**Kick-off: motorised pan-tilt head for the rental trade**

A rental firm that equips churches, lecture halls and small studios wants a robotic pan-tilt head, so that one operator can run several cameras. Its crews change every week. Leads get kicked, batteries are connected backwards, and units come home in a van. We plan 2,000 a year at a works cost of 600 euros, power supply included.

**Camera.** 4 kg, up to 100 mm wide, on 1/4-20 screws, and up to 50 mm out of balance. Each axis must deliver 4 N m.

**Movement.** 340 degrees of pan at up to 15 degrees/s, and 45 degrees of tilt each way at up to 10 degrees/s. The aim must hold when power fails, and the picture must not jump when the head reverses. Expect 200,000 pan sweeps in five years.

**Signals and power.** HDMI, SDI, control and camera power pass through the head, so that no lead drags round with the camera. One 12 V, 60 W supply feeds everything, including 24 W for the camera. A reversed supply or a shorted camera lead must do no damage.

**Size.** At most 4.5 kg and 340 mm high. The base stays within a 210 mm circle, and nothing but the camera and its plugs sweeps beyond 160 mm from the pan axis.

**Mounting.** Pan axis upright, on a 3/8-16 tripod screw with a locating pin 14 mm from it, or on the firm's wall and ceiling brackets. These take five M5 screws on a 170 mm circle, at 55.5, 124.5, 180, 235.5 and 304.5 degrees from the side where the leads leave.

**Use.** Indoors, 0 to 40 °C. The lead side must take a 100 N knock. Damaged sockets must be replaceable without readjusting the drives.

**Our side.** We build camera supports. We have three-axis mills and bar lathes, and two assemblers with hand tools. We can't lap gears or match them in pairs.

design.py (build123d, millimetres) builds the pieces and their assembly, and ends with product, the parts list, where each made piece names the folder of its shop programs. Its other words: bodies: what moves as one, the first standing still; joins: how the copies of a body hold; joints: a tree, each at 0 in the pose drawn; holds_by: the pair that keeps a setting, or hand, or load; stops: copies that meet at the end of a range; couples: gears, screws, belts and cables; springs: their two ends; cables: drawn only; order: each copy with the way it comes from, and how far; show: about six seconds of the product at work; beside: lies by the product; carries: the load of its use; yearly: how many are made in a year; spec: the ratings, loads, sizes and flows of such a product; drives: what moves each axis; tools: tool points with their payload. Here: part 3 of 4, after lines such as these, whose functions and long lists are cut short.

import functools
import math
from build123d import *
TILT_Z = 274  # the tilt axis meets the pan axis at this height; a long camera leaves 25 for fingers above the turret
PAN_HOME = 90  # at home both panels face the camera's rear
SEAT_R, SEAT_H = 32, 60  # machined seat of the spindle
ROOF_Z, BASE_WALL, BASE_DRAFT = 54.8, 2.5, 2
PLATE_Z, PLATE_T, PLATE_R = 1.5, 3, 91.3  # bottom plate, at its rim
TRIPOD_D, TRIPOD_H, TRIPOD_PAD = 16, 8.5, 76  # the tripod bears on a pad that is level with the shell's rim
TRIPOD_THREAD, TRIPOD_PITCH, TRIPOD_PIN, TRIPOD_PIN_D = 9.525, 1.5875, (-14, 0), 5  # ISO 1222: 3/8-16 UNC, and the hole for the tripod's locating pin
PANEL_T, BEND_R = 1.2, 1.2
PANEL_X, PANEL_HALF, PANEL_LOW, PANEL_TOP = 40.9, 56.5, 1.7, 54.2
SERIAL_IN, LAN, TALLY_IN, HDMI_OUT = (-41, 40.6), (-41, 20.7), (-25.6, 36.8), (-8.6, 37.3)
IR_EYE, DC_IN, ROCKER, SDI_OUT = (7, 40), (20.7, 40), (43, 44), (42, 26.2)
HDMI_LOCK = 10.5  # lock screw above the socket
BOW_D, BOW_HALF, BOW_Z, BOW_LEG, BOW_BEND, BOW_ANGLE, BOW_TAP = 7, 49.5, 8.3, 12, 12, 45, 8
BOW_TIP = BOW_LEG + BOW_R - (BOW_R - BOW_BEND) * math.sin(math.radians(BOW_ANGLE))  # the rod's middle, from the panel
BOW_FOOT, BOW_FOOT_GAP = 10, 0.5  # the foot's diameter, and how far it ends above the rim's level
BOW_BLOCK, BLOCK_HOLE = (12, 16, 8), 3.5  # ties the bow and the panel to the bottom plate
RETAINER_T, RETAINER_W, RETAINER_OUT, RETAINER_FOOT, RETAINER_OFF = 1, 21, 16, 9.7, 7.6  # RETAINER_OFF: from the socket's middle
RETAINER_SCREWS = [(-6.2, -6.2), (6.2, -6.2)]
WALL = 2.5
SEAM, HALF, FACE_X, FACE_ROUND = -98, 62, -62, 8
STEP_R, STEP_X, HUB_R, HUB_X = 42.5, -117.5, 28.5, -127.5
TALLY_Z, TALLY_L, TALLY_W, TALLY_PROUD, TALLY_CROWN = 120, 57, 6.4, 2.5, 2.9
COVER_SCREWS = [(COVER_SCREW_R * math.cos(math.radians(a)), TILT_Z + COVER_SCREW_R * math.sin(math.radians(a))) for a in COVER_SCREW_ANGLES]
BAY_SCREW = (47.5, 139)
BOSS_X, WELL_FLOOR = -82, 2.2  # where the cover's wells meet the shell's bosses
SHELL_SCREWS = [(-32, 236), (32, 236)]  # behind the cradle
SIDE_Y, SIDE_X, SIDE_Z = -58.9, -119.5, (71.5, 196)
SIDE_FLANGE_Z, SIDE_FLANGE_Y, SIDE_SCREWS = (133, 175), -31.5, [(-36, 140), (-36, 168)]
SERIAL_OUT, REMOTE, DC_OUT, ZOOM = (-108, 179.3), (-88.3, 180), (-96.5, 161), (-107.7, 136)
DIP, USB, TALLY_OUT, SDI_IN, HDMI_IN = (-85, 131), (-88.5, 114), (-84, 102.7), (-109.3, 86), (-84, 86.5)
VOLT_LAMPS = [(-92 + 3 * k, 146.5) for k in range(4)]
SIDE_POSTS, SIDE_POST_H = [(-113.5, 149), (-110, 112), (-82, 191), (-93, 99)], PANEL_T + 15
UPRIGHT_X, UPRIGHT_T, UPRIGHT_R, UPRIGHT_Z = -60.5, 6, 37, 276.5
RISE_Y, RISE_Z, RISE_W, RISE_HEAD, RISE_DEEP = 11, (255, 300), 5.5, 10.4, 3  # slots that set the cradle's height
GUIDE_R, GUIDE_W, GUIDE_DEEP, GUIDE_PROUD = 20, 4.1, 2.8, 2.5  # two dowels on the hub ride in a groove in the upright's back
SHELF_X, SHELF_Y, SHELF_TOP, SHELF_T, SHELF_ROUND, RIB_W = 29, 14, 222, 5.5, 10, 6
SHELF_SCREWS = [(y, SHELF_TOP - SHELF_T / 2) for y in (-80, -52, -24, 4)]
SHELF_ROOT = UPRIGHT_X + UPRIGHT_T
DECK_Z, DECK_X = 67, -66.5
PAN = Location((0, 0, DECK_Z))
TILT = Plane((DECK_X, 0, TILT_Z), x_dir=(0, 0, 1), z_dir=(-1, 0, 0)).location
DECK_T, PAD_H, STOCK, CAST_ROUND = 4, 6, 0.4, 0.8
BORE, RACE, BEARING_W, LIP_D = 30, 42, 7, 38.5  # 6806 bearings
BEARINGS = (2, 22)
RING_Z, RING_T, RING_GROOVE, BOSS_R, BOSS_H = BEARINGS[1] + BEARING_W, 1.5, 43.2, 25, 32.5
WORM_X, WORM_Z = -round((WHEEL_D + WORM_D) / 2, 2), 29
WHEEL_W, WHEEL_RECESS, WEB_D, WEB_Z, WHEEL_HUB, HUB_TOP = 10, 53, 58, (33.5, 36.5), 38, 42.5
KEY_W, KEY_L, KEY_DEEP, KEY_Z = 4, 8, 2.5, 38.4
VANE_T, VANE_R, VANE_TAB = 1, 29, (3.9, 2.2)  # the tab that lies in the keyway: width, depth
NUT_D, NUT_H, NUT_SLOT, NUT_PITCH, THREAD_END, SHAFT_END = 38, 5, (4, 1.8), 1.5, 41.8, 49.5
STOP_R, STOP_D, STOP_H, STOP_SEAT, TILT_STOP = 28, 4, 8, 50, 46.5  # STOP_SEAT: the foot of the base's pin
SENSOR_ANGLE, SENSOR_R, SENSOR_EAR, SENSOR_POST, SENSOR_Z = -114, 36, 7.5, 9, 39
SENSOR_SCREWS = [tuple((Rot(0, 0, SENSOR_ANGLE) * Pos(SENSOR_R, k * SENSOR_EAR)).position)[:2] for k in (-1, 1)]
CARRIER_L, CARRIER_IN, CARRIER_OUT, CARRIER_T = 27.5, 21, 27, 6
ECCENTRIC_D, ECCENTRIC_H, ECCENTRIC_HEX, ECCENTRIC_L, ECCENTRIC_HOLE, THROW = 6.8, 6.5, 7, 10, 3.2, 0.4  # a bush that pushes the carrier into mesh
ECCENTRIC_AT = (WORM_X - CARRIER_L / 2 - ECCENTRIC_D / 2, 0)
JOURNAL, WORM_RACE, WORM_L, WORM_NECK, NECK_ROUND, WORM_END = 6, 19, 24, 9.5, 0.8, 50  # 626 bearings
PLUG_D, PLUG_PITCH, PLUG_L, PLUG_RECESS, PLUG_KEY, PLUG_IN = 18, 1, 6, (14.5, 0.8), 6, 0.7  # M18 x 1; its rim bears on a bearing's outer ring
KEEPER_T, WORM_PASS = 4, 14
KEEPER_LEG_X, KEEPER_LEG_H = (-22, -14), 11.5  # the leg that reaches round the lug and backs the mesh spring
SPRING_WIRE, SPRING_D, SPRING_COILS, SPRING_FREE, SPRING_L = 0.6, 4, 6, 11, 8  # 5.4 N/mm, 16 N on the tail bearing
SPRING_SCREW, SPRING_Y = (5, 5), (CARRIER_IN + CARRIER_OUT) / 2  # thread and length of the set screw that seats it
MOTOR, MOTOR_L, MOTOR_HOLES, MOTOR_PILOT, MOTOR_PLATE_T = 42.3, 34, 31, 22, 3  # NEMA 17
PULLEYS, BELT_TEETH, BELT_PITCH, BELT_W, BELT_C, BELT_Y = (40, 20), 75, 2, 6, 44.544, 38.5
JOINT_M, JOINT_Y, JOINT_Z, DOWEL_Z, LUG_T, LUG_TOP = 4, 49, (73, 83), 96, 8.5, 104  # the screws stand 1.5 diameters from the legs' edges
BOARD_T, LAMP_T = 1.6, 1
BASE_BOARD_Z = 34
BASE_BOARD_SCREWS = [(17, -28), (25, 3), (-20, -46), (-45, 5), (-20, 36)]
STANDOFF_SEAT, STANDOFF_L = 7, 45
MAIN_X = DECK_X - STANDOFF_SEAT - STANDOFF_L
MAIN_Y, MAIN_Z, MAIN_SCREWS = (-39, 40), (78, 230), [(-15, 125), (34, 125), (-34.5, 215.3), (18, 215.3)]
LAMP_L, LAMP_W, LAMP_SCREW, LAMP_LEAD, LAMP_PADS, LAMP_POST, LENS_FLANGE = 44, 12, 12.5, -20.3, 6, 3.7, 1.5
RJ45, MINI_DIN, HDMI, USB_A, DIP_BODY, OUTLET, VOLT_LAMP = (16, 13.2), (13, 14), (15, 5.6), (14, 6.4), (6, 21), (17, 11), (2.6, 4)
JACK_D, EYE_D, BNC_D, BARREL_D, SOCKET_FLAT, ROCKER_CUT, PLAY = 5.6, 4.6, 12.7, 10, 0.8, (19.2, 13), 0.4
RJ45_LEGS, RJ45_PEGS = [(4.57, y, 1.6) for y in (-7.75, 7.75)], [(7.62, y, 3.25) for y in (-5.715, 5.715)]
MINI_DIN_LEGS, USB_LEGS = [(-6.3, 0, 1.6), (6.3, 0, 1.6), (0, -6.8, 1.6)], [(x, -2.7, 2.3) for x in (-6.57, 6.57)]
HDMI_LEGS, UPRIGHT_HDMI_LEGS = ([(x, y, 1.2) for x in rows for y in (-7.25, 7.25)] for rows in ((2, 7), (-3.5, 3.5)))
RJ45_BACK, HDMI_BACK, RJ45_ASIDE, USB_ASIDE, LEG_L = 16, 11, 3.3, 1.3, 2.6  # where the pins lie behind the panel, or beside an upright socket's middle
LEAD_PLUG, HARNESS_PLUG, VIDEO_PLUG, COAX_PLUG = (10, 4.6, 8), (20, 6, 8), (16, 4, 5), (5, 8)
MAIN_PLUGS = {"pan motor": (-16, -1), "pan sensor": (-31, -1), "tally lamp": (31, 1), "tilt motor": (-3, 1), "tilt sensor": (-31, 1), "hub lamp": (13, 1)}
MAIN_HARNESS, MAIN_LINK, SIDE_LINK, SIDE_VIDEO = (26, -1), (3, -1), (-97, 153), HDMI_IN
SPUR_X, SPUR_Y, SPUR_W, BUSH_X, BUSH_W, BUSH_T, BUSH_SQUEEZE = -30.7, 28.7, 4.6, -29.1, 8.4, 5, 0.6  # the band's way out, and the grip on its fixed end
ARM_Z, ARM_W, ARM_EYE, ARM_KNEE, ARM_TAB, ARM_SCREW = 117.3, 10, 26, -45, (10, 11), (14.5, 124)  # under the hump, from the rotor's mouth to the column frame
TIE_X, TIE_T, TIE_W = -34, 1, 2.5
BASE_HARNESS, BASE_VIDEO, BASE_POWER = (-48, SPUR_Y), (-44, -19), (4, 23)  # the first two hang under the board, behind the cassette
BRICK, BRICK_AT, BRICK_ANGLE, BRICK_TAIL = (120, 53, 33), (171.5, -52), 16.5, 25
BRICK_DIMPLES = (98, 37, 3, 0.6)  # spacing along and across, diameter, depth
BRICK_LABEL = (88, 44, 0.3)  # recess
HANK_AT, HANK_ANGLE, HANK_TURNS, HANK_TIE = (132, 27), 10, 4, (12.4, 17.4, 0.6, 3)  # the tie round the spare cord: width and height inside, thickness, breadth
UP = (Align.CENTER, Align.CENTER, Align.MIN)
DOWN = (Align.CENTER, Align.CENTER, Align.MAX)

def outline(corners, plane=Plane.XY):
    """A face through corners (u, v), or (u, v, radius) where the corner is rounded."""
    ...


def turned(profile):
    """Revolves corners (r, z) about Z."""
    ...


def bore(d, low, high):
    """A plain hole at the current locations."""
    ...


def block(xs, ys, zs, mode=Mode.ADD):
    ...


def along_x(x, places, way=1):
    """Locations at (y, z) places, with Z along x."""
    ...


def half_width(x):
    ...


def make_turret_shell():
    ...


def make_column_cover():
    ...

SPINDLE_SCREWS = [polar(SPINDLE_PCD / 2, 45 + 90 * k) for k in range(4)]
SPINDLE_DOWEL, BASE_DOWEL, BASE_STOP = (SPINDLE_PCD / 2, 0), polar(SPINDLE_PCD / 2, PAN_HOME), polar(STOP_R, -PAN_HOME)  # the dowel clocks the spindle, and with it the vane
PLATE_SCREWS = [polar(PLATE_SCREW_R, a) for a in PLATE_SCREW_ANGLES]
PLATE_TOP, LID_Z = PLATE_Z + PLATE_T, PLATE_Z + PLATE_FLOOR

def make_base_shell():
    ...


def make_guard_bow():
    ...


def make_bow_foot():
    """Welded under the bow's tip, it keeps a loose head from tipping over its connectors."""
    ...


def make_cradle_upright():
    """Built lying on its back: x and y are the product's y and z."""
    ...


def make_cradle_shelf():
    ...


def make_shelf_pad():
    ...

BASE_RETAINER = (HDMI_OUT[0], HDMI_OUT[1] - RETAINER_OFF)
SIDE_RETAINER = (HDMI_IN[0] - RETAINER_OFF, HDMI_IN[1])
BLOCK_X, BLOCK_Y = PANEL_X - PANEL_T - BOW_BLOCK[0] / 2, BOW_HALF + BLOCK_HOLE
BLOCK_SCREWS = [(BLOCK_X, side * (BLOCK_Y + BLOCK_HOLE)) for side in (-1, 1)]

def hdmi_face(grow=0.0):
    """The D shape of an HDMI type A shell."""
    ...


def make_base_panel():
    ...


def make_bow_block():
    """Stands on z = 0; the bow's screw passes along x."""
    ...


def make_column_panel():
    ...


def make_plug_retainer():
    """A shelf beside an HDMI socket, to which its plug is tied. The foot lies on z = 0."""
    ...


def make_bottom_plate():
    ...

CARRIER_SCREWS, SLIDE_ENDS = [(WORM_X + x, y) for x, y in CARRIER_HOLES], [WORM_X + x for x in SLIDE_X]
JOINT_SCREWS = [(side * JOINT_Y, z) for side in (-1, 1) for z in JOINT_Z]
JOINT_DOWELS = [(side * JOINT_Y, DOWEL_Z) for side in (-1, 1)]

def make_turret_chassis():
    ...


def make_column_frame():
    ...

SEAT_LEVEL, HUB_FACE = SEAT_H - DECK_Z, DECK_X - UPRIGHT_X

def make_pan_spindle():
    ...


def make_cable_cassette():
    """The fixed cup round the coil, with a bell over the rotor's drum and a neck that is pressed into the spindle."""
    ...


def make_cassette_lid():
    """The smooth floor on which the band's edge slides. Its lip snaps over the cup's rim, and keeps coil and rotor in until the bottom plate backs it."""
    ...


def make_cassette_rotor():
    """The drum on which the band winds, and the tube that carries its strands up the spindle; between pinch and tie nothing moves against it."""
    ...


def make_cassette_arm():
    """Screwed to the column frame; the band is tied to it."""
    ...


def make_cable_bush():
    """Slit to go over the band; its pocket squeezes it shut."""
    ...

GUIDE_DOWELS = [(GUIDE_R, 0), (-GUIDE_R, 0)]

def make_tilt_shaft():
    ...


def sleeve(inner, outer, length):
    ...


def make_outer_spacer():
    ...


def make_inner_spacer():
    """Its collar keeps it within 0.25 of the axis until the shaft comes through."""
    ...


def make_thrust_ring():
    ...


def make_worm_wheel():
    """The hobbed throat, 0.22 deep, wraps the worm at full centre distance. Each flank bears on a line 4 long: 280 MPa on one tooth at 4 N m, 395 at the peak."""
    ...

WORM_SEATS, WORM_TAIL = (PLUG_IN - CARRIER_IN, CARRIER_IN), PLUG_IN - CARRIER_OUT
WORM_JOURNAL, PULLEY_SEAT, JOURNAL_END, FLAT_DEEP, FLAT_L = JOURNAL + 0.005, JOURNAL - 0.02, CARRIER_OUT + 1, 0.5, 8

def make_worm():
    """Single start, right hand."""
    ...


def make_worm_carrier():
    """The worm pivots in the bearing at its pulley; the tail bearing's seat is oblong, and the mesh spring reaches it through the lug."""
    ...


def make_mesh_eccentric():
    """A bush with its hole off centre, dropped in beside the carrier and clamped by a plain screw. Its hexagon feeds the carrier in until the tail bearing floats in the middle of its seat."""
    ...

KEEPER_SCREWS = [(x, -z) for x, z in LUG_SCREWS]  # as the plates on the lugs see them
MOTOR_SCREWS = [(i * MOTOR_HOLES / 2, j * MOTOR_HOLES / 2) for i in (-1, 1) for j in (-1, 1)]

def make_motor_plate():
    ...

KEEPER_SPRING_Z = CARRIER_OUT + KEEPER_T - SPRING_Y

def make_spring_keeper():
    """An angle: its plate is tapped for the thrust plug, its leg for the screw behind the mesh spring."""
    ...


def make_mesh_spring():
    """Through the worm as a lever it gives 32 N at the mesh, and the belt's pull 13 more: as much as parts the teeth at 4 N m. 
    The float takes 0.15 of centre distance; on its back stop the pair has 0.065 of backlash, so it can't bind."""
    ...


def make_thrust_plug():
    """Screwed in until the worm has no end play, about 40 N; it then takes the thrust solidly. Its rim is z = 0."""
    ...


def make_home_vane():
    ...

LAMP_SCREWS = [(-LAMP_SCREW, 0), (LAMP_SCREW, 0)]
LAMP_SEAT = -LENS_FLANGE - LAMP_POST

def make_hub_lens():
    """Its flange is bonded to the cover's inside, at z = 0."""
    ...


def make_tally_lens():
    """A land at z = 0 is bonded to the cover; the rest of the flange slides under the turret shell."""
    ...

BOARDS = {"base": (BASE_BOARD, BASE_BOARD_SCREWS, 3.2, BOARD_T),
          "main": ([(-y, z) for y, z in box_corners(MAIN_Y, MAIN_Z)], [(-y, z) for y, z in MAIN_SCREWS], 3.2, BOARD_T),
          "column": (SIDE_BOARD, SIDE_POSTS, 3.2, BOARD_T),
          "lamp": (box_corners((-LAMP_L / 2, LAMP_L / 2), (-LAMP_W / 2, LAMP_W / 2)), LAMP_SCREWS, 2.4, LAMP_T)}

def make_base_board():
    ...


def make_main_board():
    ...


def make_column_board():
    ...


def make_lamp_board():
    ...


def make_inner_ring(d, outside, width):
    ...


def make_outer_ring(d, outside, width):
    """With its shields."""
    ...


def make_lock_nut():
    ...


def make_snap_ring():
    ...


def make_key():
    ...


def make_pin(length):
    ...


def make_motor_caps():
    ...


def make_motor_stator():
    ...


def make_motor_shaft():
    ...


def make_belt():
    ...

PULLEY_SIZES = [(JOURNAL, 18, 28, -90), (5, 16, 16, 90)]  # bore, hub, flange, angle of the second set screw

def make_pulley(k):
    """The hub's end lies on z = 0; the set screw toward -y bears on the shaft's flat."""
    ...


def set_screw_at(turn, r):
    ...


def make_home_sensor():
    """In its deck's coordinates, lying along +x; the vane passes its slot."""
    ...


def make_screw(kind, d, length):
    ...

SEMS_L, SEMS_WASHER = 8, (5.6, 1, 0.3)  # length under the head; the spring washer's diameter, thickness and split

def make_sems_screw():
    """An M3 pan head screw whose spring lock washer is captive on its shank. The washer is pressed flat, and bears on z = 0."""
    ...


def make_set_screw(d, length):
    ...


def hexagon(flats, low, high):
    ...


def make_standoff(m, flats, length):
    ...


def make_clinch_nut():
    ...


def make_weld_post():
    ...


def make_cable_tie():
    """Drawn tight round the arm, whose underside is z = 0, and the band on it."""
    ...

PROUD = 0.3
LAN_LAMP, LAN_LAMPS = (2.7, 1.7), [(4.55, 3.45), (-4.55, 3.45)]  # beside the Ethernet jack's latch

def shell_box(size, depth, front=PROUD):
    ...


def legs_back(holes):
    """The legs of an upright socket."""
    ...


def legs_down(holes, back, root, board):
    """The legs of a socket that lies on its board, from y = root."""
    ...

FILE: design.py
def make_rj45(depth, riser=0.0):
    with BuildPart() as jack:
        shell_box(RJ45, depth)
        if depth == SIDE_POST_H:
            legs_back([(v, u - RJ45_ASIDE, hole) for u, v, hole in RJ45_LEGS + RJ45_PEGS])
        elif not riser:
            legs_down(RJ45_LEGS + RJ45_PEGS, RJ45_BACK, 0.5 - RJ45[1] / 2, -RJ45[1] / 2)
        for half, top in ((5.9, 2.6), (3.2, 4.3), (2.1, 5.6)):  # 8P8C plug with its latch
            block((-half, half), (-4.6, top), (-13, 1), Mode.SUBTRACT)
        for k in range(8):  # contact wires
            extrude(outline([(-4.7, -2), (-2.4, -10), (-2.8, -10.1), (-4.7, -3.4)], Plane.YZ.offset(1.02 * (k - 3.5))), 0.2, both=True)
        if riser:
            block((-6, 6), (-RJ45[1] / 2 - riser, -RJ45[1] / 2), (-depth, 5 - depth))
            with Locations(*LAN_LAMPS):
                add(make_lan_lamp(), mode=Mode.SUBTRACT)
    return jack.part


def make_lan_lamp():
    with BuildPart() as lamp:
        shell_box(LAN_LAMP, 2)
    return lamp.part


def make_hdmi(upright):
    """Upright on a riser, or lying on its board with a flange for the lock screw."""
    with BuildPart() as socket:
        extrude(Pos(0, 0, PROUD) * hdmi_face(), -PROUD - (SIDE_POST_H if upright else HDMI_BACK))
        if upright:
            shell_box((HDMI[0] + 0.6, 8), SIDE_POST_H, 1 - SIDE_POST_H)
            legs_back([(v, u, hole) for u, v, hole in UPRIGHT_HDMI_LEGS])
        else:
            legs_down(HDMI_LEGS, HDMI_BACK, 0, BASE_BOARD_Z - HDMI_OUT[1])
        extrude(Pos(0, 0, PROUD) * hdmi_face(-0.5), -8, mode=Mode.SUBTRACT)
        block((-5.4, 5.4), (-0.3, 1), (-8, -1))
        if not upright:
            block((-5, 5), (BASE_BOARD_Z - HDMI_OUT[1], -HDMI[1] / 2), (-HDMI_BACK, -4))
            block((-3, 3), (HDMI[1] / 2, HDMI_LOCK + 3), (-PANEL_T - 2.5, -PANEL_T))
            with Locations((0, HDMI_LOCK)):
                bore(3, -PANEL_T - 2.5, 0)
    return socket.part


def make_jack():
    with BuildPart() as jack:
        shell_box((6, JACK_D), SIDE_POST_H, -PANEL_T - 0.2)
        turned([(0, -2), (JACK_D / 2 - 0.1, -2), (JACK_D / 2 - 0.1, 1), (0, 1)])
        bore(3.6, -14.5, 1)
    return jack.part


def make_infrared_eye():
    with BuildPart() as eye:
        turned([(0, -2), (EYE_D / 2, -2), (EYE_D / 2, 1.6, EYE_D / 2 - 0.2), (0, 1.6)])
        block((-3, 3), (BASE_BOARD_Z - IR_EYE[1], 3), (-6, -2))
    return eye.part


BNC_BACK, MCX = 15, (3.45, 4)  # an MCX jack at its back: bore, depth


def make_bnc():
    with BuildPart() as bnc:
        turned([(0, -BNC_BACK), (2.5, -BNC_BACK), (2.5, -9), (5, -9), (5, -3), (7.5, -3), (7.5, -PANEL_T), (BNC_D / 2, -PANEL_T), (BNC_D / 2, 7), (5.4, 7.8), (4.8, 7.8), (4.8, 19),
                (4.2, 19), (4.2, 11), (1, 11), (1, 16), (0.6, 16), (0.6, 12), (0, 12)])
        block((-5, 5), (BNC_D / 2 - SOCKET_FLAT, 8), (-PANEL_T, 8), Mode.SUBTRACT)
        with Locations(*along_x(4.3, [(0, 15)]), *along_x(-4.3, [(0, 15)], -1)):  # bayonet lugs
            Cylinder(1, 1.2, align=UP)
        bore(MCX[0], -BNC_BACK, MCX[1] - BNC_BACK)
    return bnc.part


def make_coax_plug():
    """Its nose enters the back of a BNC socket at z = 0."""
    r, length = COAX_PLUG[0] / 2, COAX_PLUG[1]
    with BuildPart() as plug:
        turned([(0, MCX[1]), (MCX[0] / 2 - 0.3, MCX[1]), (MCX[0] / 2, MCX[1] - 0.3), (MCX[0] / 2, 0), (r, 0), (r, -length / 2), (r - 0.8, -length / 2), (r - 0.8, -length), (0, -length)])
    return plug.part


def make_panel_nut(thread, flats):
    with BuildPart() as nut:
        extrude(*hexagon(flats, 0, 3))
        Cylinder(flats * 0.54, 3, align=UP, mode=Mode.INTERSECT)
        Cylinder(flats * 0.54, 0.6, align=UP)
        bore(thread, 0, 3)
    return nut.part


def make_dc_socket():
    with BuildPart() as socket:
        turned([(0, -13), (BARREL_D / 2, -13), (BARREL_D / 2, 0), (6.6, 0), (6.6, 2, 1), (5, 2), (5, 4), (2.8, 4), (2.8, -6), (0, -6)])
        block((-5, 5), (BARREL_D / 2 - SOCKET_FLAT, 6), (-13, 0), Mode.SUBTRACT)
        with Locations((0, 2.5, -13), (0, -2.5, -13)):
            Box(2.2, 0.5, 4, align=DOWN)
    return socket.part


def make_dc_plug():
    with BuildPart() as plug:
        turned([(0, -5.5), (2.75, -5.5), (2.75, 4), (5.5, 4), (5.5, 24), (5, 31, 1), (3.6, 31), (3, 39), (0, 39)])
        for z in (33, 36):
            with Locations((0, 0, z)):
                Torus(3.7, 0.7, mode=Mode.SUBTRACT)
    return plug.part


def make_rocker_housing():
    with BuildPart() as housing:
        block((-10.5, 10.5), (-7.5, 7.5), (0, 2))
        chamfer(housing.faces().sort_by(Axis.Z)[-1].edges(), 0.6)
        shell_box([v - 0.2 for v in ROCKER_CUT], 12.5, 0)
        for side in (-1, 1):  # snap wedges
            end = side * ROCKER_CUT[0] / 2
            extrude(outline([(end - side, -PANEL_T), (end + side * 0.4, -PANEL_T), (end + side * 0.4, -2), (end - side, -9)], Plane.XZ), 2.8, both=True)
        block((-8, 8), (-5.2, 5.2), (-2, 2), Mode.SUBTRACT)
        with Locations(*[(x, 0, -12.5) for x in (-7, 0, 7)]):
            Box(0.8, 4.8, 7.5, align=DOWN)
    return housing.part


def make_rocker():
    with BuildPart() as rocker:
        extrude(outline([(-7.8, -2), (7.8, -2), (7.8, 2.6, 0.5), (0, 3, 6), (-7.8, 5.8, 0.8)], Plane.XZ), 5, both=True)
    return rocker.part


def make_mini_din():
    with BuildPart() as shell:
        shell_box(MINI_DIN, SIDE_POST_H)
        legs_back(MINI_DIN_LEGS)
        bore(9.8, -9, 1)
    return shell.part


# Mini-DIN contacts in the order of their numbers, seen from the plug's side, with the key groove up
MINI_DIN_PINS = {4: [(3.25, 0), (-3.25, 0), (2.2, 2.2), (-2.2, 2.2)], 8: [(1.3, -2.2), (-1.3, -2.2), (2.6, 0), (0.6, 0), (-2.6, 0), (2.2, 2.2), (0, 2.2), (-2.2, 2.2)]}
MINI_DIN_GROOVES, MINI_DIN_KEY = (90, 215, 325), (2.6, 1.5, -2.3)  # for the ribs of the plug's shell; the slot for the 4-way plug's key: width, height, place


def make_mini_din_insert(ways):
    with BuildPart() as insert:
        turned([(0, -9), (4.9, -9), (4.9, -7), (4.2, -7), (4.2, 0), (0, 0)])
        with Locations(*MINI_DIN_PINS[ways]):
            bore(1.1, -6, 0)
        with BuildSketch():
            for angle in MINI_DIN_GROOVES:
                with PolarLocations(4.2, 1, angle):
                    Rectangle(1.6, 1.5)
            if ways == 4:
                with Locations((0, MINI_DIN_KEY[2])):
                    Rectangle(*MINI_DIN_KEY[:2])
        extrude(amount=-6, mode=Mode.SUBTRACT)
    return insert.part


OUTLET_PINS = [(-4, 0), (4, 0)]


def make_outlet():
    with BuildPart() as outlet:
        block((-13, 13), (-7.8, 7.8), (0, 3))
        chamfer(outlet.faces().sort_by(Axis.Z)[-1].edges(), 0.8)
        shell_box(OUTLET, SIDE_POST_H, 0)
        extrude(outline([(-7.5, -4.6, 1), (7.5, -4.6, 4), (7.5, 4.6, 4), (-7.5, 4.6, 1)], Plane.XY.offset(3)), -3, mode=Mode.SUBTRACT)
        with Locations(*OUTLET_PINS):
            bore(4.4, -10, 0)
    return outlet.part


def make_dip_switch():
    with BuildPart() as body:
        shell_box(DIP_BODY, SIDE_POST_H)
        with GridLocations(0, 2.54, 1, 8):
            Box(3.8, 1.6, 2, mode=Mode.SUBTRACT)
    return body.part


def make_dip_sliders():
    with BuildPart() as sliders:
        with Locations(*[(0.9 if on else -0.9, (3.5 - k) * 2.54, -1) for k, on in enumerate((0, 0, 0, 1, 1, 1, 1, 0))]):
            Box(1.9, 1.5, 2, align=UP)
    return sliders.part


def make_usb():
    with BuildPart() as socket:
        shell_box(USB_A, SIDE_POST_H, 0.8)
        fillet(socket.edges().filter_by(Axis.Z), 0.8)
        legs_back([(x, y + USB_ASIDE, hole) for x, y, hole in USB_LEGS])
        block((-6.25, 6.25), (-2.55, 2.55), (-8, 1), Mode.SUBTRACT)  # USB type A plug
    return socket.part


def make_usb_tongue():
    with BuildPart() as tongue:
        block((-5.5, 5.5), (0.2, 2), (-8, 0.2))
    return tongue.part


def make_volt_lamp():
    with BuildPart() as lamp:
        shell_box(VOLT_LAMP, SIDE_POST_H, 0.6)
    return lamp.part


def make_wire_plug(length, width, height):
    """A keyed board header with its crimp plug in it, standing on z = 0."""
    with BuildPart() as plug:
        block((-length / 2, length / 2), (-width / 2, width / 2), (0, height - 2))
        block((0.5 - length / 2, length / 2 - 0.5), (0.4 - width / 2, width / 2 - 0.9), (0, height))
        block((-1.2, 1.2), (width / 2 - 0.5, width / 2), (1.5, height - 2), Mode.SUBTRACT)
    return plug.part


def make_adaptor():
    length, width, height = BRICK
    with BuildPart() as brick:
        Box(*BRICK, align=UP)
        fillet(brick.edges(), 2.5)
        with BuildSketch(Plane.XY.offset(height / 2)):  # seam of its two halves
            Rectangle(length + 2, width + 2)
            RectangleRounded(length - 0.8, width - 0.8, 2.1, mode=Mode.SUBTRACT)
        extrude(amount=0.5, mode=Mode.SUBTRACT)
        with Locations((0, 0, height)):
            with GridLocations(*BRICK_DIMPLES[:2], 2, 2):
                bore(BRICK_DIMPLES[2], -BRICK_DIMPLES[3], 0)
        with BuildSketch(Plane.XY.offset(height)):
            RectangleRounded(*BRICK_LABEL[:2], 1.5)
        extrude(amount=-BRICK_LABEL[2], mode=Mode.SUBTRACT)
        inlet = [(-12.2, -8.2, 2), (12.2, -8.2, 2), (12.2, 3), (7, 8.2), (-7, 8.2), (-12.2, 3)]  # IEC 60320 C14
        extrude(outline(inlet, Plane((-length / 2, 0, height / 2), x_dir=(0, 1, 0), z_dir=(1, 0, 0))), 17, mode=Mode.SUBTRACT)
        for y, z in ((-7, -2), (7, -2), (0, 2)):
            block((2 - length / 2, 17 - length / 2), (y - 1, y + 1), (height / 2 + z - 2, height / 2 + z + 2))
        with Locations(*along_x(length / 2 - 1, [(0, height / 2)])):  # ribbed strain relief
            Cylinder(3, BRICK_TAIL, align=UP)
            for k in range(6):
                with Locations((0, 0, 4.7 * k)):
                    Cylinder(7.5 if k == 0 else 6.3 - 0.4 * k, 3.4, align=UP)
    return brick.part


def make_cord_tie():
    """Round the waist of the hank, which runs along x; it lies on z = 0."""
    width, height, t, breadth = HANK_TIE
    with BuildPart() as tie:
        with BuildSketch(Plane.YZ):
            with Locations((0, height / 2 + t)):
                RectangleRounded(width + 2 * t, height + 2 * t, 3 + t)
                RectangleRounded(width, height, 3, mode=Mode.SUBTRACT)
            with Locations((0, height + 2 * t)):  # its twisted ends
                Rectangle(2 * t, 5, align=(Align.CENTER, Align.MIN))
        extrude(amount=breadth / 2, both=True)
    return tie.part


# ================================================================ Places

DECKS, SHAFTS = (PAN, TILT), (PAN * Rot(0, 0, PAN_HOME), TILT)
FLIP = Rot(180, 0, 0)
SIDE_BOARD_Y = SIDE_Y + SIDE_POST_H
BASE_BOARD_AT = Pos(0, 0, BASE_BOARD_Z - BOARD_T)
MAIN_BOARD_AT = Plane((MAIN_X, 0, 0), x_dir=(0, -1, 0), z_dir=(-1, 0, 0)).location
SIDE_BOARD_AT = Plane.XZ.offset(-SIDE_BOARD_Y - BOARD_T).location
TALLY_AT = Plane((SEAM, half_width(SEAM + LAMP_W / 2) - WALL - 0.05, TALLY_Z), x_dir=(0, 0, 1), z_dir=(0, 1, 0)).location
HUB_LENS_AT = Plane((HUB_X + WALL, 0, TILT_Z), x_dir=(0, 0, 1), z_dir=(-1, 0, 0)).location
BRICK_PLACE, HANK_PLACE = Location((*BRICK_AT, 0), (0, 0, BRICK_ANGLE)), Location((*HANK_AT, 0), (0, 0, HANK_ANGLE))
WORM_AT = Plane((WORM_X, 0, WORM_Z), x_dir=(1, 0, 0), z_dir=(0, 1, 0)).location
SPRING_AT = along_x(WORM_X - WORM_RACE / 2, [(-SPRING_Y, WORM_Z)], -1)[0]
MOTOR_AT = WORM_AT * Pos(-BELT_C, 0, CARRIER_OUT)
PULLEY_AT = [WORM_AT * Location((x, 0, WORM_END), (0, 180, 0)) for x in (0, -BELT_C)]


def front(at, turn=0, out=0.0):
    """A place on the base panel."""
    return along_x(PANEL_X + out, [at])[0] * Rot(0, 0, turn)


def side(at, turn=0, out=0.0):
    """A place on the column panel."""
    return Plane((at[0], SIDE_Y - out, at[1]), x_dir=(1, 0, 0), z_dir=(0, -1, 0)).location * Rot(0, 0, turn)


def on_edge(at, size):
    """The place of a socket that lies on the main board."""
    y, edge = at
    return Plane((MAIN_X - BOARD_T - size[1] / 2, y, MAIN_Z[edge > 0] - edge * size[2]), x_dir=(0, edge, 0), z_dir=(0, 0, edge)).location


def under_board(at):
    return BASE_BOARD_AT * Location(at, 90) * FLIP


def in_both(part, *places, frames=DECKS):
    """The copies of a piece in the pan joint, then in the tilt joint."""
    return [frame * place * part for frame in frames for place in places]


def at_level(z, places):
    return [Pos(x, y, z) for x, y in places]


if __name__ == "__main__":
    pan_head, short_screw, sems_screw = make_screw("ISO7045", 3, 8), make_screw("ISO7045", 3, 6), make_sems_screw()
    clinch_nut, lamp_board = make_clinch_nut(), make_lamp_board()
    main_bearing, worm_bearing = (BORE, RACE, BEARING_W), (JOURNAL, WORM_RACE, CARRIER_OUT - CARRIER_IN)
    main_seats, worm_seats = [Pos(0, 0, z) for z in BEARINGS], [WORM_AT * Pos(0, 0, z) for z in (WORM_TAIL, CARRIER_IN)]
    jack, bnc, bnc_nut, retainer, mini_din, volt_lamp = make_jack(), make_bnc(), make_panel_nut(BNC_D, 14.3), make_plug_retainer(), make_mini_din(), make_volt_lamp()
    small_plug, harness_plug, video_plug = make_wire_plug(*LEAD_PLUG), make_wire_plug(*HARNESS_PLUG), make_wire_plug(*VIDEO_PLUG)
    retainers, lamps = [front(BASE_RETAINER), side(SIDE_RETAINER, -90)], (TALLY_AT, HUB_LENS_AT)
    behind = -SIDE_POST_H - BOARD_T
    assembly = Compound(children=[
        Location() * make_base_shell(),  # Base shell-1
        Pos(0, 0, PLATE_Z) * make_bottom_plate(),  # Bottom plate-1
        *[Pos(x, y, PLATE_Z) * FLIP * make_screw("ISO10642", 4, 10) for x, y in PLATE_SCREWS],  # Plate screw
        *[Pos(x, y, PLATE_Z) * FLIP * make_screw("ISO10642", 3, 10) for x, y in BLOCK_SCREWS],  # Underside screw
        Location() * make_base_panel(),  # Base panel-1
        *[Location((BLOCK_X, y, PLATE_TOP), (0, 0, turn)) * make_bow_block() for y, turn in ((-BLOCK_Y, 180), (BLOCK_Y, 0))],  # Bow block
        Pos(PANEL_X, 0, BOW_Z) * make_guard_bow(),  # Guard bow-1
        Pos(PANEL_X + BOW_TIP, 0, BOW_FOOT_GAP) * make_bow_foot(),  # Bow foot-1
        *[front((y, BOW_Z), out=-PANEL_T - BOW_BLOCK[0]) * FLIP * make_screw("ISO4762", 4, 20) for y in (-BOW_HALF, BOW_HALF)],  # Bow screw
        *[place * retainer for place in retainers],  # Plug retainer
        *[place * Pos(u, v, -PANEL_T) * FLIP * clinch_nut for place in retainers for u, v in RETAINER_SCREWS],  # Retainer nut
        *[place * Pos(u, v, RETAINER_T) * sems_screw for place in retainers for u, v in RETAINER_SCREWS],  # Retainer screw
        BASE_BOARD_AT * make_base_board(),  # Base board-1
        *[BASE_BOARD_AT * Pos(x, y) * FLIP * pan_head for x, y in BASE_BOARD_SCREWS],  # Base board screw
        front(SERIAL_IN) * make_rj45(21),  # Serial input jack-1
        front(LAN, 180) * make_rj45(33, BASE_BOARD_Z - BOARD_T - LAN[1] - RJ45[1] / 2),  # Ethernet module-1
        front(LAN, 180) * Pos(*LAN_LAMPS[0]) * make_lan_lamp(),  # Link lamp-1
        front(LAN, 180) * Pos(*LAN_LAMPS[1]) * make_lan_lamp(),  # Traffic lamp-1
        *[place * jack for place in (front(TALLY_IN), side(TALLY_OUT))],  # Tally jack
        front(HDMI_OUT) * make_hdmi(False),  # HDMI output-1
        front((HDMI_OUT[0], HDMI_OUT[1] + HDMI_LOCK)) * short_screw,  # HDMI lock screw-1
        front(IR_EYE) * make_infrared_eye(),  # Infrared receiver-1
        front(DC_IN) * make_dc_socket(),  # DC socket-1
        front(DC_IN, out=-PANEL_T) * FLIP * make_panel_nut(BARREL_D, 12),  # DC socket nut-1
        front(ROCKER) * make_rocker_housing(),  # Power switch-1
        front(ROCKER) * make_rocker(),  # Power rocker-1
        *[place * bnc for place in (front(SDI_OUT), side(SDI_IN))],  # BNC socket
        *[place * bnc_nut for place in (front(SDI_OUT), side(SDI_IN))],  # BNC nut
        *[place * make_coax_plug() for place in (front(SDI_OUT, out=-BNC_BACK), side(SDI_IN, out=-BNC_BACK))],  # Coax plug
        Pos(*BASE_POWER, BASE_BOARD_Z) * make_wire_plug(8, 8.5, 11),  # Power plug-1
        SHAFTS[0] * make_pan_spindle(),  # Pan spindle-1
        Pos(*BASE_DOWEL, SEAT_H - 5) * make_pin(10),  # Spindle dowel-1
        *[place * FLIP * make_screw("ISO4762", 4, 10) for place in at_level(ROOF_Z, SPINDLE_SCREWS)],  # Spindle screw
        Location() * make_cable_cassette(),  # Cable cassette-1
        along_x(BUSH_X, [(SPUR_Y, 0)])[0] * make_cable_bush(),  # Cable bush-1
        Location() * make_cassette_rotor(),  # Cassette rotor-1
        Location() * make_cassette_lid(),  # Cassette lid-1
        Location() * make_cassette_arm(),  # Cassette arm-1
        along_x(DECK_X + PANEL_T, [ARM_SCREW])[0] * sems_screw,  # Arm screw-1
        Pos(TIE_X, 0, ARM_Z) * make_cable_tie(),  # Cable tie-1
        Pos(*BASE_STOP, STOP_SEAT) * make_pin(16),  # Base stop pin-1
        *in_both(make_pin(12), Pos(STOP_R, 0, -5)),  # Stop pin
        PAN * make_turret_chassis(),  # Turret chassis-1
        TILT * make_column_frame(),  # Column frame-1
        *[place * make_pin(10) for place in along_x(DECK_X - DECK_T, JOINT_DOWELS)],  # Frame dowel
        *[place * make_screw("ISO4762", JOINT_M, 10) for place in along_x(DECK_X - DECK_T, JOINT_SCREWS, -1)],  # Frame screw
        TILT * make_tilt_shaft(),  # Tilt shaft-1
        *[TILT * place * make_pin(8) for place in at_level(HUB_FACE - GUIDE_PROUD, GUIDE_DOWELS)],  # Cradle dowel
        *in_both(make_outer_ring(*main_bearing), *main_seats),  # Main bearing outer ring
        *in_both(make_inner_ring(*main_bearing), *main_seats),  # Main bearing inner ring
        *in_both(make_outer_spacer(), Pos(0, 0, BEARINGS[0] + BEARING_W)),  # Outer spacer
        *in_both(make_inner_spacer(), Pos(0, 0, BEARINGS[0] + BEARING_W)),  # Inner spacer
        *in_both(make_snap_ring(), Pos(0, 0, RING_Z)),  # Snap ring
        *in_both(make_thrust_ring(), Pos(0, 0, RING_Z)),  # Thrust ring
        *in_both(make_key(), *along_x(BORE / 2 - KEY_DEEP, [(0, KEY_Z)]), frames=SHAFTS),  # Key
        *in_both(make_worm_wheel(), Location(), frames=SHAFTS),  # Worm wheel
        *in_both(make_home_vane(), Pos(0, 0, HUB_TOP), frames=SHAFTS),  # Home vane
        *in_both(make_lock_nut(), Pos(0, 0, HUB_TOP + VANE_T)),  # Lock nut
        *in_both(make_standoff(2.5, 5, SENSOR_Z - SENSOR_POST), *at_level(SENSOR_POST, SENSOR_SCREWS)),  # Sensor standoff
        *in_both(make_home_sensor(), Rot(0, 0, SENSOR_ANGLE)),  # Home sensor
        *in_both(make_screw("ISO7045", 2.5, 6), *at_level(SENSOR_Z + 2, SENSOR_SCREWS)),  # Sensor screw
        *in_both(make_worm_carrier(), Pos(WORM_X, 0, WORM_Z)),  # Worm carrier
        *in_both(make_screw("ISO4762", 3, 12), *at_level(PAD_H + CARRIER_T, CARRIER_SCREWS)),  # Carrier screw
        *in_both(make_mesh_eccentric(), Pos(*ECCENTRIC_AT, PAD_H) * Pos(0, THROW)),  # Mesh eccentric
        *in_both(make_screw("ISO4762", 3, 16), Pos(*ECCENTRIC_AT, PAD_H + ECCENTRIC_L)),  # Eccentric screw
        *in_both(make_worm(), WORM_AT),  # Worm
        *in_both(make_outer_ring(*worm_bearing), *worm_seats),  # Worm bearing outer ring
        *in_both(make_inner_ring(*worm_bearing), *worm_seats),  # Worm bearing inner ring
        *in_both(make_spring_keeper(), WORM_AT * Pos(0, 0, -CARRIER_OUT - KEEPER_T)),  # Spring keeper
        *in_both(make_screw("ISO7045", 3, 10), *[WORM_AT * place * FLIP for place in at_level(-CARRIER_OUT - KEEPER_T, KEEPER_SCREWS)]),  # Keeper screw
        *in_both(make_thrust_plug(), WORM_AT * Pos(0, 0, WORM_TAIL)),  # Thrust plug
        *in_both(make_mesh_spring(), SPRING_AT),  # Mesh spring
        *in_both(make_set_screw(*SPRING_SCREW), SPRING_AT * Pos(0, 0, SPRING_L + SPRING_SCREW[1])),  # Spring screw
        *in_both(make_motor_plate(), WORM_AT * Pos(0, 0, CARRIER_OUT)),  # Motor plate

        *in_both(pan_head, *[WORM_AT * place for place in at_level(CARRIER_OUT + MOTOR_PLATE_T, KEEPER_SCREWS)]),  # Motor plate screw
        *in_both(make_motor_caps(), MOTOR_AT),  # Motor caps
        *in_both(make_motor_stator(), MOTOR_AT),  # Motor stator
        *in_both(make_motor_shaft(), MOTOR_AT),  # Motor shaft
        *in_both(make_screw("ISO4762", 3, 6), *[MOTOR_AT * place for place in at_level(MOTOR_PLATE_T, MOTOR_SCREWS)]),  # Motor screw
        *in_both(make_pulley(0), PULLEY_AT[0]),  # Worm pulley
        *in_both(make_pulley(1), PULLEY_AT[1]),  # Motor pulley
        *in_both(make_set_screw(3, 5), *[place * set_screw_at(turn, d / 2 - flat + 5) for place, (d, _, _, second) in zip(PULLEY_AT, PULLEY_SIZES) for turn, flat in ((0, FLAT_DEEP), (second, 0))]),  # Pulley screw
        *in_both(make_belt(), PULLEY_AT[0] * Pos(0, 0, WORM_END - BELT_Y)),  # Belt
        Location() * make_column_panel(),  # Column panel-1
        *[place * sems_screw for place in along_x(DECK_X - PAD_H - PANEL_T, SIDE_SCREWS, -1)],  # Column panel screw
        *[side(at) * FLIP * make_weld_post() for at in SIDE_POSTS],  # Board post
        SIDE_BOARD_AT * make_column_board(),  # Column board-1
        *[side(at, out=behind) * FLIP * short_screw for at in SIDE_POSTS],  # Column board screw
        side(SERIAL_OUT, 90) * make_rj45(SIDE_POST_H),  # Serial output jack-1
        side(REMOTE) * mini_din,  # Remote socket-1
        side(REMOTE) * make_mini_din_insert(8),  # Remote socket insert-1
        side(ZOOM) * mini_din,  # Zoom socket-1
        side(ZOOM, 90) * make_mini_din_insert(4),  # Zoom socket insert-1
        side(DC_OUT) * make_outlet(),  # Camera outlet-1
        *[side(DC_OUT) * place * sleeve(3, 4.4, 10.5) for place in at_level(-10, OUTLET_PINS)],  # Outlet contact
        side(DIP) * make_dip_switch(),  # DIP switch-1
        side(DIP) * make_dip_sliders(),  # DIP sliders-1
        side(USB) * make_usb(),  # USB socket-1
        side(USB) * make_usb_tongue(),  # USB tongue-1
        *[side(at) * volt_lamp for at in VOLT_LAMPS[:2]],  # Red lamp
        side(VOLT_LAMPS[2]) * volt_lamp,  # Green lamp-1
        side(VOLT_LAMPS[3]) * volt_lamp,  # Yellow lamp-1
        side(HDMI_IN, -90) * make_hdmi(True),  # HDMI input-1
        *[place * make_standoff(3, 5.5, STANDOFF_L) for place in along_x(DECK_X - STANDOFF_SEAT, MAIN_SCREWS + [BAY_SCREW], -1)],  # Standoff
        MAIN_BOARD_AT * make_main_board(),  # Main board-1
        *[place * short_screw for place in along_x(MAIN_X - BOARD_T, MAIN_SCREWS, -1)],  # Main board screw
        *[on_edge(at, LEAD_PLUG) * small_plug for at in MAIN_PLUGS.values()],  # Lead plug
        *[place * harness_plug for place in (under_board(BASE_HARNESS), on_edge(MAIN_HARNESS, HARNESS_PLUG), on_edge(MAIN_LINK, HARNESS_PLUG), side(SIDE_LINK, 0, behind) * FLIP)],  # Harness plug
        *[place * video_plug for place in (under_board(BASE_VIDEO), side(SIDE_VIDEO, -90, behind) * FLIP)],  # Video plug
        Location() * make_turret_shell(),  # Turret shell-1
        *[place * make_screw("ISO10642", 3, 10) for place in along_x(FACE_X, SHELL_SCREWS)],  # Shell screw
        Location() * make_column_cover(),  # Column cover-1
        *[place * make_screw("TAPPING", 2.9, 13) for place in along_x(BOSS_X - WELL_FLOOR, COVER_SCREWS, -1)],  # Cover screw
        along_x(MAIN_X - WELL_FLOOR, [BAY_SCREW], -1)[0] * short_screw,  # Bay screw-1
        TALLY_AT * make_tally_lens(),  # Tally lens-1
        HUB_LENS_AT * make_hub_lens(),  # Hub lens-1
        *[place * Pos(0, 0, LAMP_SEAT - LAMP_T) * lamp_board for place in lamps],  # Lamp board
        *[place * screw * FLIP * make_screw("TAPPING", 2.2, 6.5) for place in lamps for screw in at_level(LAMP_SEAT - LAMP_T, LAMP_SCREWS)],  # Lamp screw
        Plane.YZ.offset(UPRIGHT_X).location * make_cradle_upright(),  # Cradle upright-1
        *[place * make_screw("ISO7380", 5, 12) for place in along_x(SHELF_ROOT - RISE_DEEP, [(-RISE_Y, TILT_Z), (RISE_Y, TILT_Z)])],  # Cradle screw
        Location() * make_cradle_shelf(),  # Cradle shelf-1
        *[place * make_screw("ISO10642", 3, 12) for place in along_x(UPRIGHT_X, SHELF_SCREWS, -1)],  # Shelf screw
        Pos(0, 0, SHELF_TOP) * make_shelf_pad(),  # Shelf pad-1
        BRICK_PLACE * make_adaptor(),  # Power adaptor-1
        front(DC_IN) * make_dc_plug(),  # Adaptor plug-1
        HANK_PLACE * make_cord_tie(),  # Cord tie-1
    ])


# ================================================================ The product

def each(name, count):
    return [f"{name}-{k + 1}" for k in range(count)]


def of(joint, name, count=1):
    """The copies of a piece in the pan (0) or tilt (1) joint."""
    return each(name, 2 * count)[joint * count:(joint + 1) * count]


def way(joint, *local):
    """A direction in a joint's deck, as the product has it."""
    return [round(v, 3) + 0.0 for v in spot(joint, *local) - spot(joint, 0, 0, 0)]


def spot(joint, *local):
    return (DECKS[joint] * Pos(*local)).position


def made(folder, material, finish, **more):
    return {"folder": folder, "material": material, "finish": finish, **more}


def bought(name, material, finish, grams, **more):
    return {"bought": name, "material": material, "finish": finish, "grams": grams, **more}


def thread(d, start, end, male=False, pitch=None):
    return {"male": male, "d": d, "pitch": pitch or {2.5: 0.45, 3: 0.5, 4: 0.7, 5: 0.8}[d], "from": list(start), "to": list(end)}


def through(d, places, start, end):
    return [thread(d, (x, y, start), (x, y, end)) for x, y in places]


def hub_threads(shaft, hub, _, second):
    return [thread(3, *[set_screw_at(turn, d / 2).position for d in (hub, shaft)]) for turn in (0, second)]


def put(copies, direction, travel):
    return {"put": [copies] if isinstance(copies, str) else copies, "from": list(direction), "travel": travel}


def cable(d, start, points, end, finish="black rubber", body="turret"):
    """Leaves along start and arrives along end; a point may name its own body."""
    places = [Vector(*p[-3:]) for p in points]
    ways = [Vector(start), *[(b - p).normalized() + (p - a).normalized() for a, p, b in zip(places, places[1:], places[2:])], Vector(end)]
    return {"d": d, "finish": finish, "through": [[p[0] if len(p) == 4 else body, list(p[-3:]), [round(v, 3) for v in w.normalized()]] for p, w in zip(points, ways)]}


X, Y, Z, NX, NY, NZ = (1, 0, 0), (0, 1, 0), (0, 0, 1), (-1, 0, 0), (0, -1, 0), (0, 0, -1)
PAINT, CAST, BLACK = "#27272a paint", "aluminium A380", "black plastic"
JOINT_NAMES = ("pan", "tilt")
MOTOR_NAME = "NEMA stepper motor 17, 42 x 34, D shaft 5, 0.26 N m"
MAIN_BEARING = "deep-groove ball bearing 6806-ZZ, 30 x 42 x 7"
SWITCH_NAME = "snap-in power switch with an amber lit rocker, 1-pole, 10 A, 12 to 24 V DC"
LAN_NAME = "serial-to-Ethernet module in an RJ45 jack, 3.3 V 0.8 W"
SHAFT_THREAD = thread(BORE, (0, 0, SHAFT_END), (0, 0, THREAD_END), True, NUT_PITCH)
DECK_THREADS = through(3, [*CARRIER_SCREWS, ECCENTRIC_AT], PAD_H, 0) + through(2.5, SENSOR_SCREWS, SENSOR_POST, 0)
BNC_PITCH = 25.4 / 28  # 1/2-28 UNEF

PIECES = {
    "Base shell": made("base_shell", CAST, PAINT, threads=through(4, PLATE_SCREWS, PLATE_TOP, PLATE_TOP + 10) + through(3, BASE_BOARD_SCREWS, BASE_BOARD_Z, BASE_BOARD_Z + 8)),
    "Bottom plate": made("bottom_plate", CAST, PAINT, threads=[thread(TRIPOD_THREAD, (0, 0, -PLATE_Z), (0, 0, TRIPOD_H), pitch=TRIPOD_PITCH)]),
    "Base panel": made("base_panel", "steel DC01", "black paint"),
    "Column panel": made("column_panel", "steel DC01", "black paint"),
    "Plug retainer": made("plug_retainer", "steel DC01", "black paint"),
    "Bow block": made("bow_block", "aluminium 6061-T6", "aluminium"),
    "Cable cassette": made("cable_cassette", "acetal (POM)", "white plastic"),
    "Cassette rotor": made("cassette_rotor", "PA6", "black plastic"),
    "Cassette lid": made("cassette_lid", "acetal (POM)", "white plastic"),
    "Cassette arm": made("cassette_arm", "steel DC01", "zinc steel"),
    "Cable bush": made("cable_bush", "rubber", "black rubber"),
    "Guard bow": made("guard_bow", "mild steel S235", "chrome"),
    "Bow foot": made("bow_foot", "mild steel S235", "chrome"),
    "Pan spindle": made("pan_spindle", "steel C45", "blackened steel", threads=[SHAFT_THREAD]),
    "Tilt shaft": made("tilt_shaft", "aluminium 7075-T6", "black anodised aluminium", threads=[SHAFT_THREAD]),
    "Turret chassis": made("turret_chassis", CAST, "aluminium", threads=DECK_THREADS),
    "Column frame": made("column_frame", CAST, "aluminium", threads=DECK_THREADS),
    "Outer spacer": made("outer_spacer", "aluminium 6061-T6", "aluminium"),
    "Inner spacer": made("inner_spacer", "aluminium 6061-T6", "aluminium"),
    "Thrust ring": made("thrust_ring", "aluminium 6061-T6", "aluminium"),
    "Worm wheel": made("worm_wheel", "phosphor bronze", "bronze"),
    "Worm": made("worm", "steel C45", "steel"),
    "Worm carrier": made("worm_carrier", "aluminium 6061-T6", "aluminium"),
    "Mesh eccentric": made("mesh_eccentric", "brass C360", "brass"),
    "Mesh spring": made("mesh_spring", "spring steel", "steel"),
    "Spring keeper": made("spring_keeper", "aluminium 6061-T6", "aluminium",
                          threads=[thread(PLUG_D, (0, 0, 0), (0, 0, KEEPER_T), pitch=PLUG_PITCH), thread(SPRING_SCREW[0], *[(x, 0, KEEPER_SPRING_Z) for x in KEEPER_LEG_X])]),
    "Thrust plug": made("thrust_plug", "brass C360", "brass", threads=[thread(PLUG_D, (0, 0, 0), (0, 0, -PLUG_L), True, PLUG_PITCH)]),
    "Motor plate": made("motor_plate", "aluminium 5052-H32", "aluminium"),
    "Home vane": made("home_vane", "steel DC01", "blackened steel"),
    "Turret shell": made("turret_shell", "PC-ABS", PAINT),
    "Column cover": made("column_cover", "PC-ABS", PAINT),
    "Tally lens": made("tally_lens", "PC", "#7a1414 plastic"),
    "Hub lens": made("hub_lens", "PC", "#3b5fa8 plastic"),
    "Cradle upright": made("cradle_upright", "aluminium 6061-T6", "chrome"),
    "Cradle shelf": made("cradle_shelf", "aluminium 6061-T6", "chrome"),
    "Shelf pad": made("shelf_pad", "rubber", "black rubber"),
    **{f"{name.capitalize()} board": made(f"{name}_board", "FR4", "green") for name in BOARDS},
    **{name: {"bought": size, "finish": "blackened steel"} for name, size in {
        "Plate screw": "ISO10642 M4x10", "Underside screw": "ISO10642 M3x10", "Shell screw": "ISO10642 M3x10",
        "Cover screw": "TAPPING 2.9x13", "Bay screw": "ISO7045 M3x6", "Cradle screw": "ISO7380 M5x12"}.items()},
    **{name: {"bought": size} for name, size in {
        "Retainer nut": "CLINCH M3", "Spindle dowel": "ISO2338 4x10", "Cradle dowel": "ISO2338 4x8",
        "Bow screw": "ISO4762 M4x20", "Base stop pin": "ISO2338 4x16", "Base board screw": "ISO7045 M3x8",
        "HDMI lock screw": "ISO7045 M3x6", "Spindle screw": "ISO4762 M4x10", "Stop pin": "ISO2338 4x12", "Frame dowel": "ISO2338 4x10",
        "Frame screw": "ISO4762 M4x10", "Sensor screw": "ISO7045 M2.5x6", "Carrier screw": "ISO4762 M3x12", "Worm bearing outer ring": "BEARING 626",
        "Worm bearing inner ring": "BEARING 626", "Keeper screw": "ISO7045 M3x10", "Motor plate screw": "ISO7045 M3x8", "Motor screw": "ISO4762 M3x6",
        "Pulley screw": "ISO4026 M3x5", "Column board screw": "ISO7045 M3x6", "Main board screw": "ISO7045 M3x6",
        "Lamp screw": "TAPPING 2.2x6.5", "Shelf screw": "ISO10642 M3x12", "Eccentric screw": "ISO4762 M3x16", "Spring screw": "ISO4026 M5x5"}.items()},
    # Thin sheet is too short a grip to keep a plain screw tight.
    **{name: bought(f"pan head screw M3x{SEMS_L} with captive spring lock washer, cross recess, steel 4.8", "zinc steel", "zinc steel", 0.9,
                    threads=[thread(3, (0, 0, 0), (0, 0, SEMS_WASHER[1] - SEMS_L), True)]) for name in ("Retainer screw", "Column panel screw", "Arm screw")},
    "Main bearing outer ring": bought(MAIN_BEARING, "bearing steel", "steel", 16),
    "Main bearing inner ring": bought(MAIN_BEARING, "bearing steel", "steel", 10),
    "Snap ring": bought("snap ring SB 42 for a 42 bore, 1.5 thick, groove 43.2", "spring steel", "blackened steel", 3, flexible=True),
    "Lock nut": bought("slotted ring or lock nut M30x1.5, 6 slots, 38 x 5", "brass", "nickel", 17.8, threads=[thread(BORE, (0, 0, 0), (0, 0, NUT_H), pitch=NUT_PITCH)]),
    "Key": bought("parallel key DIN6885 A 4 x 4 x 8, steel C45", "steel C45", "steel", 0.9),
    "Sensor standoff": bought("male-female hexagon standoff M2.5 x 30 + 6, 5 across flats, aluminium", "aluminium", "aluminium", 1.7,
                              threads=[thread(2.5, (0, 0, 0), (0, 0, -6), True), thread(2.5, (0, 0, SENSOR_Z - SENSOR_POST), (0, 0, SENSOR_Z - SENSOR_POST - 6))]),
    "Standoff": bought("male-female hexagon standoff M3 x 45 + 6, 5.5 across flats, aluminium", "aluminium", "aluminium", 3.2,
                       threads=[thread(3, (0, 0, 0), (0, 0, -6), True), thread(3, (0, 0, STANDOFF_L), (0, 0, STANDOFF_L - 6))]),
    "Board post": bought("tapped weld stud M3, 5 x 15", "mild steel S235", "blackened steel", 1.9, threads=[thread(3, (0, 0, SIDE_POST_H), (0, 0, SIDE_POST_H - 8))]),
    "Home sensor": bought("slotted optical sensor 5 V, 3 mm gap, with lead", "plastic", BLACK, 2),
    "Motor caps": bought(MOTOR_NAME, "aluminium", "aluminium", 53.2, threads=through(3, MOTOR_SCREWS, 0, -4.5)),
    "Motor stator": bought(MOTOR_NAME, "steel", "black paint", 162.6),
    "Motor shaft": bought(MOTOR_NAME, "steel", "steel", 4.1),
    "Worm pulley": bought("timing pulley GT2, 40 teeth, 6 mm belt, bore 6", "aluminium", "aluminium", 15, threads=hub_threads(*PULLEY_SIZES[0])),
    "Motor pulley": bought("timing pulley GT2, 20 teeth, 6 mm belt, bore 5", "aluminium", "aluminium", 6, threads=hub_threads(*PULLEY_SIZES[1])),
    "Belt": bought("timing belt round-tooth 2 mm, 6 wide, endless, 150 long, 75 teeth", "rubber", "black rubber", 1.3, flexible=True),
    "Cable tie": bought("cable tie 2.5 x 100, nylon", "PA6", BLACK, 0.3, flexible=True),
    "Serial input jack": bought("shielded RJ45 jack, right angle", "brass", "nickel", 4, inside=BLACK),
    "Serial output jack": bought("shielded RJ45 jack, upright", "brass", "nickel", 4, inside=BLACK),
    "Ethernet module": bought(LAN_NAME, "brass", "nickel", 9, inside=BLACK),
    "Link lamp": bought(LAN_NAME, "plastic", "green plastic", 0.01),
    "Traffic lamp": bought(LAN_NAME, "plastic", "yellow plastic", 0.01),
    "Tally jack": bought("3.5 mm stereo jack for boards", "plastic", BLACK, 1),
    "HDMI output": bought("HDMI type A socket with lock flange, right angle", "brass", "nickel", 2.5, inside=BLACK, threads=through(3, [(0, HDMI_LOCK)], -PANEL_T, -PANEL_T - 2.5)),
    "HDMI input": bought("HDMI type A socket, upright", "brass", "nickel", 2.5, inside=BLACK),
    "Infrared receiver": bought("infrared receiver 38 kHz, 3.3 V", "plastic", "#1c1018 plastic", 0.5),
    "DC socket": bought("locking DC panel socket 5.5 x 2.5, 24 V 7 A", "brass", "nickel", 6, inside=BLACK, threads=[thread(BARREL_D, (0, 0, 0), (0, 0, -8), True, 0.75)]),
    "DC socket nut": bought("panel nut M10 x 0.75", "brass", "nickel", 1.2, threads=[thread(BARREL_D, (0, 0, 0), (0, 0, 3), pitch=0.75)]),
    "Power switch": bought(SWITCH_NAME, "PA6", BLACK, 3.5),
    "Power rocker": bought(SWITCH_NAME, "PC", "#d9821e plastic", 1),
    "BNC socket": bought("BNC bulkhead socket 75 ohm, 1/2-28, with an MCX jack at its back", "brass", "nickel", 13, threads=[thread(BNC_D, (0, 0, 7), (0, 0, 0), True, BNC_PITCH)]),
    "BNC nut": bought("panel nut 1/2-28", "brass", "nickel", 1.3, threads=[thread(BNC_D, (0, 0, 0), (0, 0, 3), pitch=BNC_PITCH)]),
    "Coax plug": bought("MCX plug 75 ohm, straight, crimped on the coax", "brass", "gold", 1),
    "Remote socket": bought("mini-DIN socket 8-way, upright", "brass", "nickel", 3.5),
    "Remote socket insert": bought("mini-DIN socket 8-way, upright", "plastic", BLACK, 1),
    "Zoom socket": bought("mini-DIN socket 4-way, upright", "brass", "nickel", 3.5),
    "Zoom socket insert": bought("mini-DIN socket 4-way, upright", "plastic", BLACK, 1),
    "Camera outlet": bought("D-Tap socket, 2-pole, 8 A", "plastic", BLACK, 4),
    "Outlet contact": bought("D-Tap socket, 2-pole, 8 A", "brass", "gold", 0.7),
    "DIP switch": bought("DIP switch 8-way, raised", "plastic", "#1f55b5 plastic", 2.5),
    "DIP sliders": bought("DIP switch 8-way, raised", "plastic", "white plastic", 0.1),
    "USB socket": bought("USB type A socket, upright", "brass", "nickel", 2),
    "USB tongue": bought("USB type A socket, upright", "plastic", "white plastic", 0.2),
    **{f"{colour.capitalize()} lamp": bought(f"{colour} LED in a spacer, 2 V 10 mA", "plastic", f"{colour} plastic", 0.2) for colour in ("red", "green", "yellow")},
    "Power plug": bought("keyed header with crimp plug, 2-way, 3.96 pitch, 10 A", "PA6", "white plastic", 1),
    "Lead plug": bought("keyed header with crimp plug, 4-way, 2 pitch, 2 A", "PA6", "white plastic", 0.4),
    "Harness plug": bought("keyed header with crimp plug, 2 x 8-way, 2 pitch, 3 A a pin", "PA6", "white plastic", 1),
    "Video plug": bought("keyed micro-coax header with plug, 20-way", "plastic", BLACK, 0.5),
    "Power adaptor": bought("desktop power supply 100-240 V to 12 V, 5 A, 60 W, C14 inlet", "PC", BLACK, 270),
    "Adaptor plug": bought("locking DC plug 5.5 x 2.5, moulded on the adaptor's lead", "PVC", BLACK, 7),
    "Cord tie": bought("twist tie 3 x 80, wire in plastic", "PVC", BLACK, 0.2, flexible=True),
}

BASE_PARTS = ["Serial input jack-1", "Tally jack-1", "HDMI output-1", "Infrared receiver-1", "Power plug-1"]
BASE_PLUGS, LAN_PARTS = ["Harness plug-1", "Video plug-1"], ["Ethernet module-1", "Link lamp-1", "Traffic lamp-1"]
COLUMN_PARTS = ["Serial output jack-1", "Tally jack-2", "HDMI input-1", "Red lamp-1", "Red lamp-2", "Green lamp-1", "Yellow lamp-1"]
COLUMN_UNITS = [["Remote socket-1", "Remote socket insert-1"], ["Zoom socket-1", "Zoom socket insert-1"], ["DIP switch-1", "DIP sliders-1"], ["USB socket-1", "USB tongue-1"]]
COLUMN_PLUGS, OUTLET_PARTS = ["Harness plug-4", "Video plug-2"], ["Camera outlet-1", *each("Outlet contact", 2)]
MAIN_PARTS = [*each("Lead plug", len(MAIN_PLUGS)), "Harness plug-2", "Harness plug-3"]
ON_DECK = {"Main bearing outer ring": 2, "Outer spacer": 1, "Snap ring": 1, "Sensor standoff": 2, "Home sensor": 1, "Sensor screw": 2, "Worm carrier": 1,
           "Carrier screw": 4, "Mesh eccentric": 1, "Worm bearing outer ring": 2, "Spring keeper": 1, "Keeper screw": 2, "Thrust plug": 1, "Motor plate": 1,
           "Motor plate screw": 2, "Motor caps": 1, "Motor stator": 1, "Motor screw": 4, "Belt": 1, "Eccentric screw": 1, "Mesh spring": 1, "Spring screw": 1}
ON_SHAFT = {"Main bearing inner ring": 2, "Inner spacer": 1, "Thrust ring": 1, "Key": 1, "Worm wheel": 1, "Home vane": 1, "Lock nut": 1}
TURRET = ["Turret chassis-1", "Column frame-1", *each("Stop pin", 2), *each("Frame dowel", 2), *each("Frame screw", 4),
          *[copy for name, count in ON_DECK.items() for copy in each(name, 2 * count)],
          "Column panel-1", *each("Column panel screw", 2), *each("Board post", 4), "Column board-1", *each("Column board screw", 4),
          "Plug retainer-2", *of(1, "Retainer nut", 2), *of(1, "Retainer screw", 2), "BNC socket-2", "BNC nut-2", "Coax plug-2",
          *COLUMN_PARTS, *sum(COLUMN_UNITS, []), *COLUMN_PLUGS, *OUTLET_PARTS,
          *each("Standoff", 5), "Main board-1", *each("Main board screw", 4), *MAIN_PARTS, "Cassette rotor-1", "Cassette arm-1", "Arm screw-1", "Cable tie-1",
          "Turret shell-1", *each("Shell screw", 2), "Column cover-1", *each("Cover screw", 4), "Bay screw-1",
          "Tally lens-1", "Hub lens-1", *each("Lamp board", 2), *each("Lamp screw", 4)]
HUB = ["Tilt shaft-1", *[copy for name, count in ON_SHAFT.items() for copy in of(1, name, count)], *each("Cradle dowel", 2), *each("Cradle screw", 2)]
CRADLE = ["Cradle upright-1", "Cradle shelf-1", *each("Shelf screw", 4), "Shelf pad-1"]
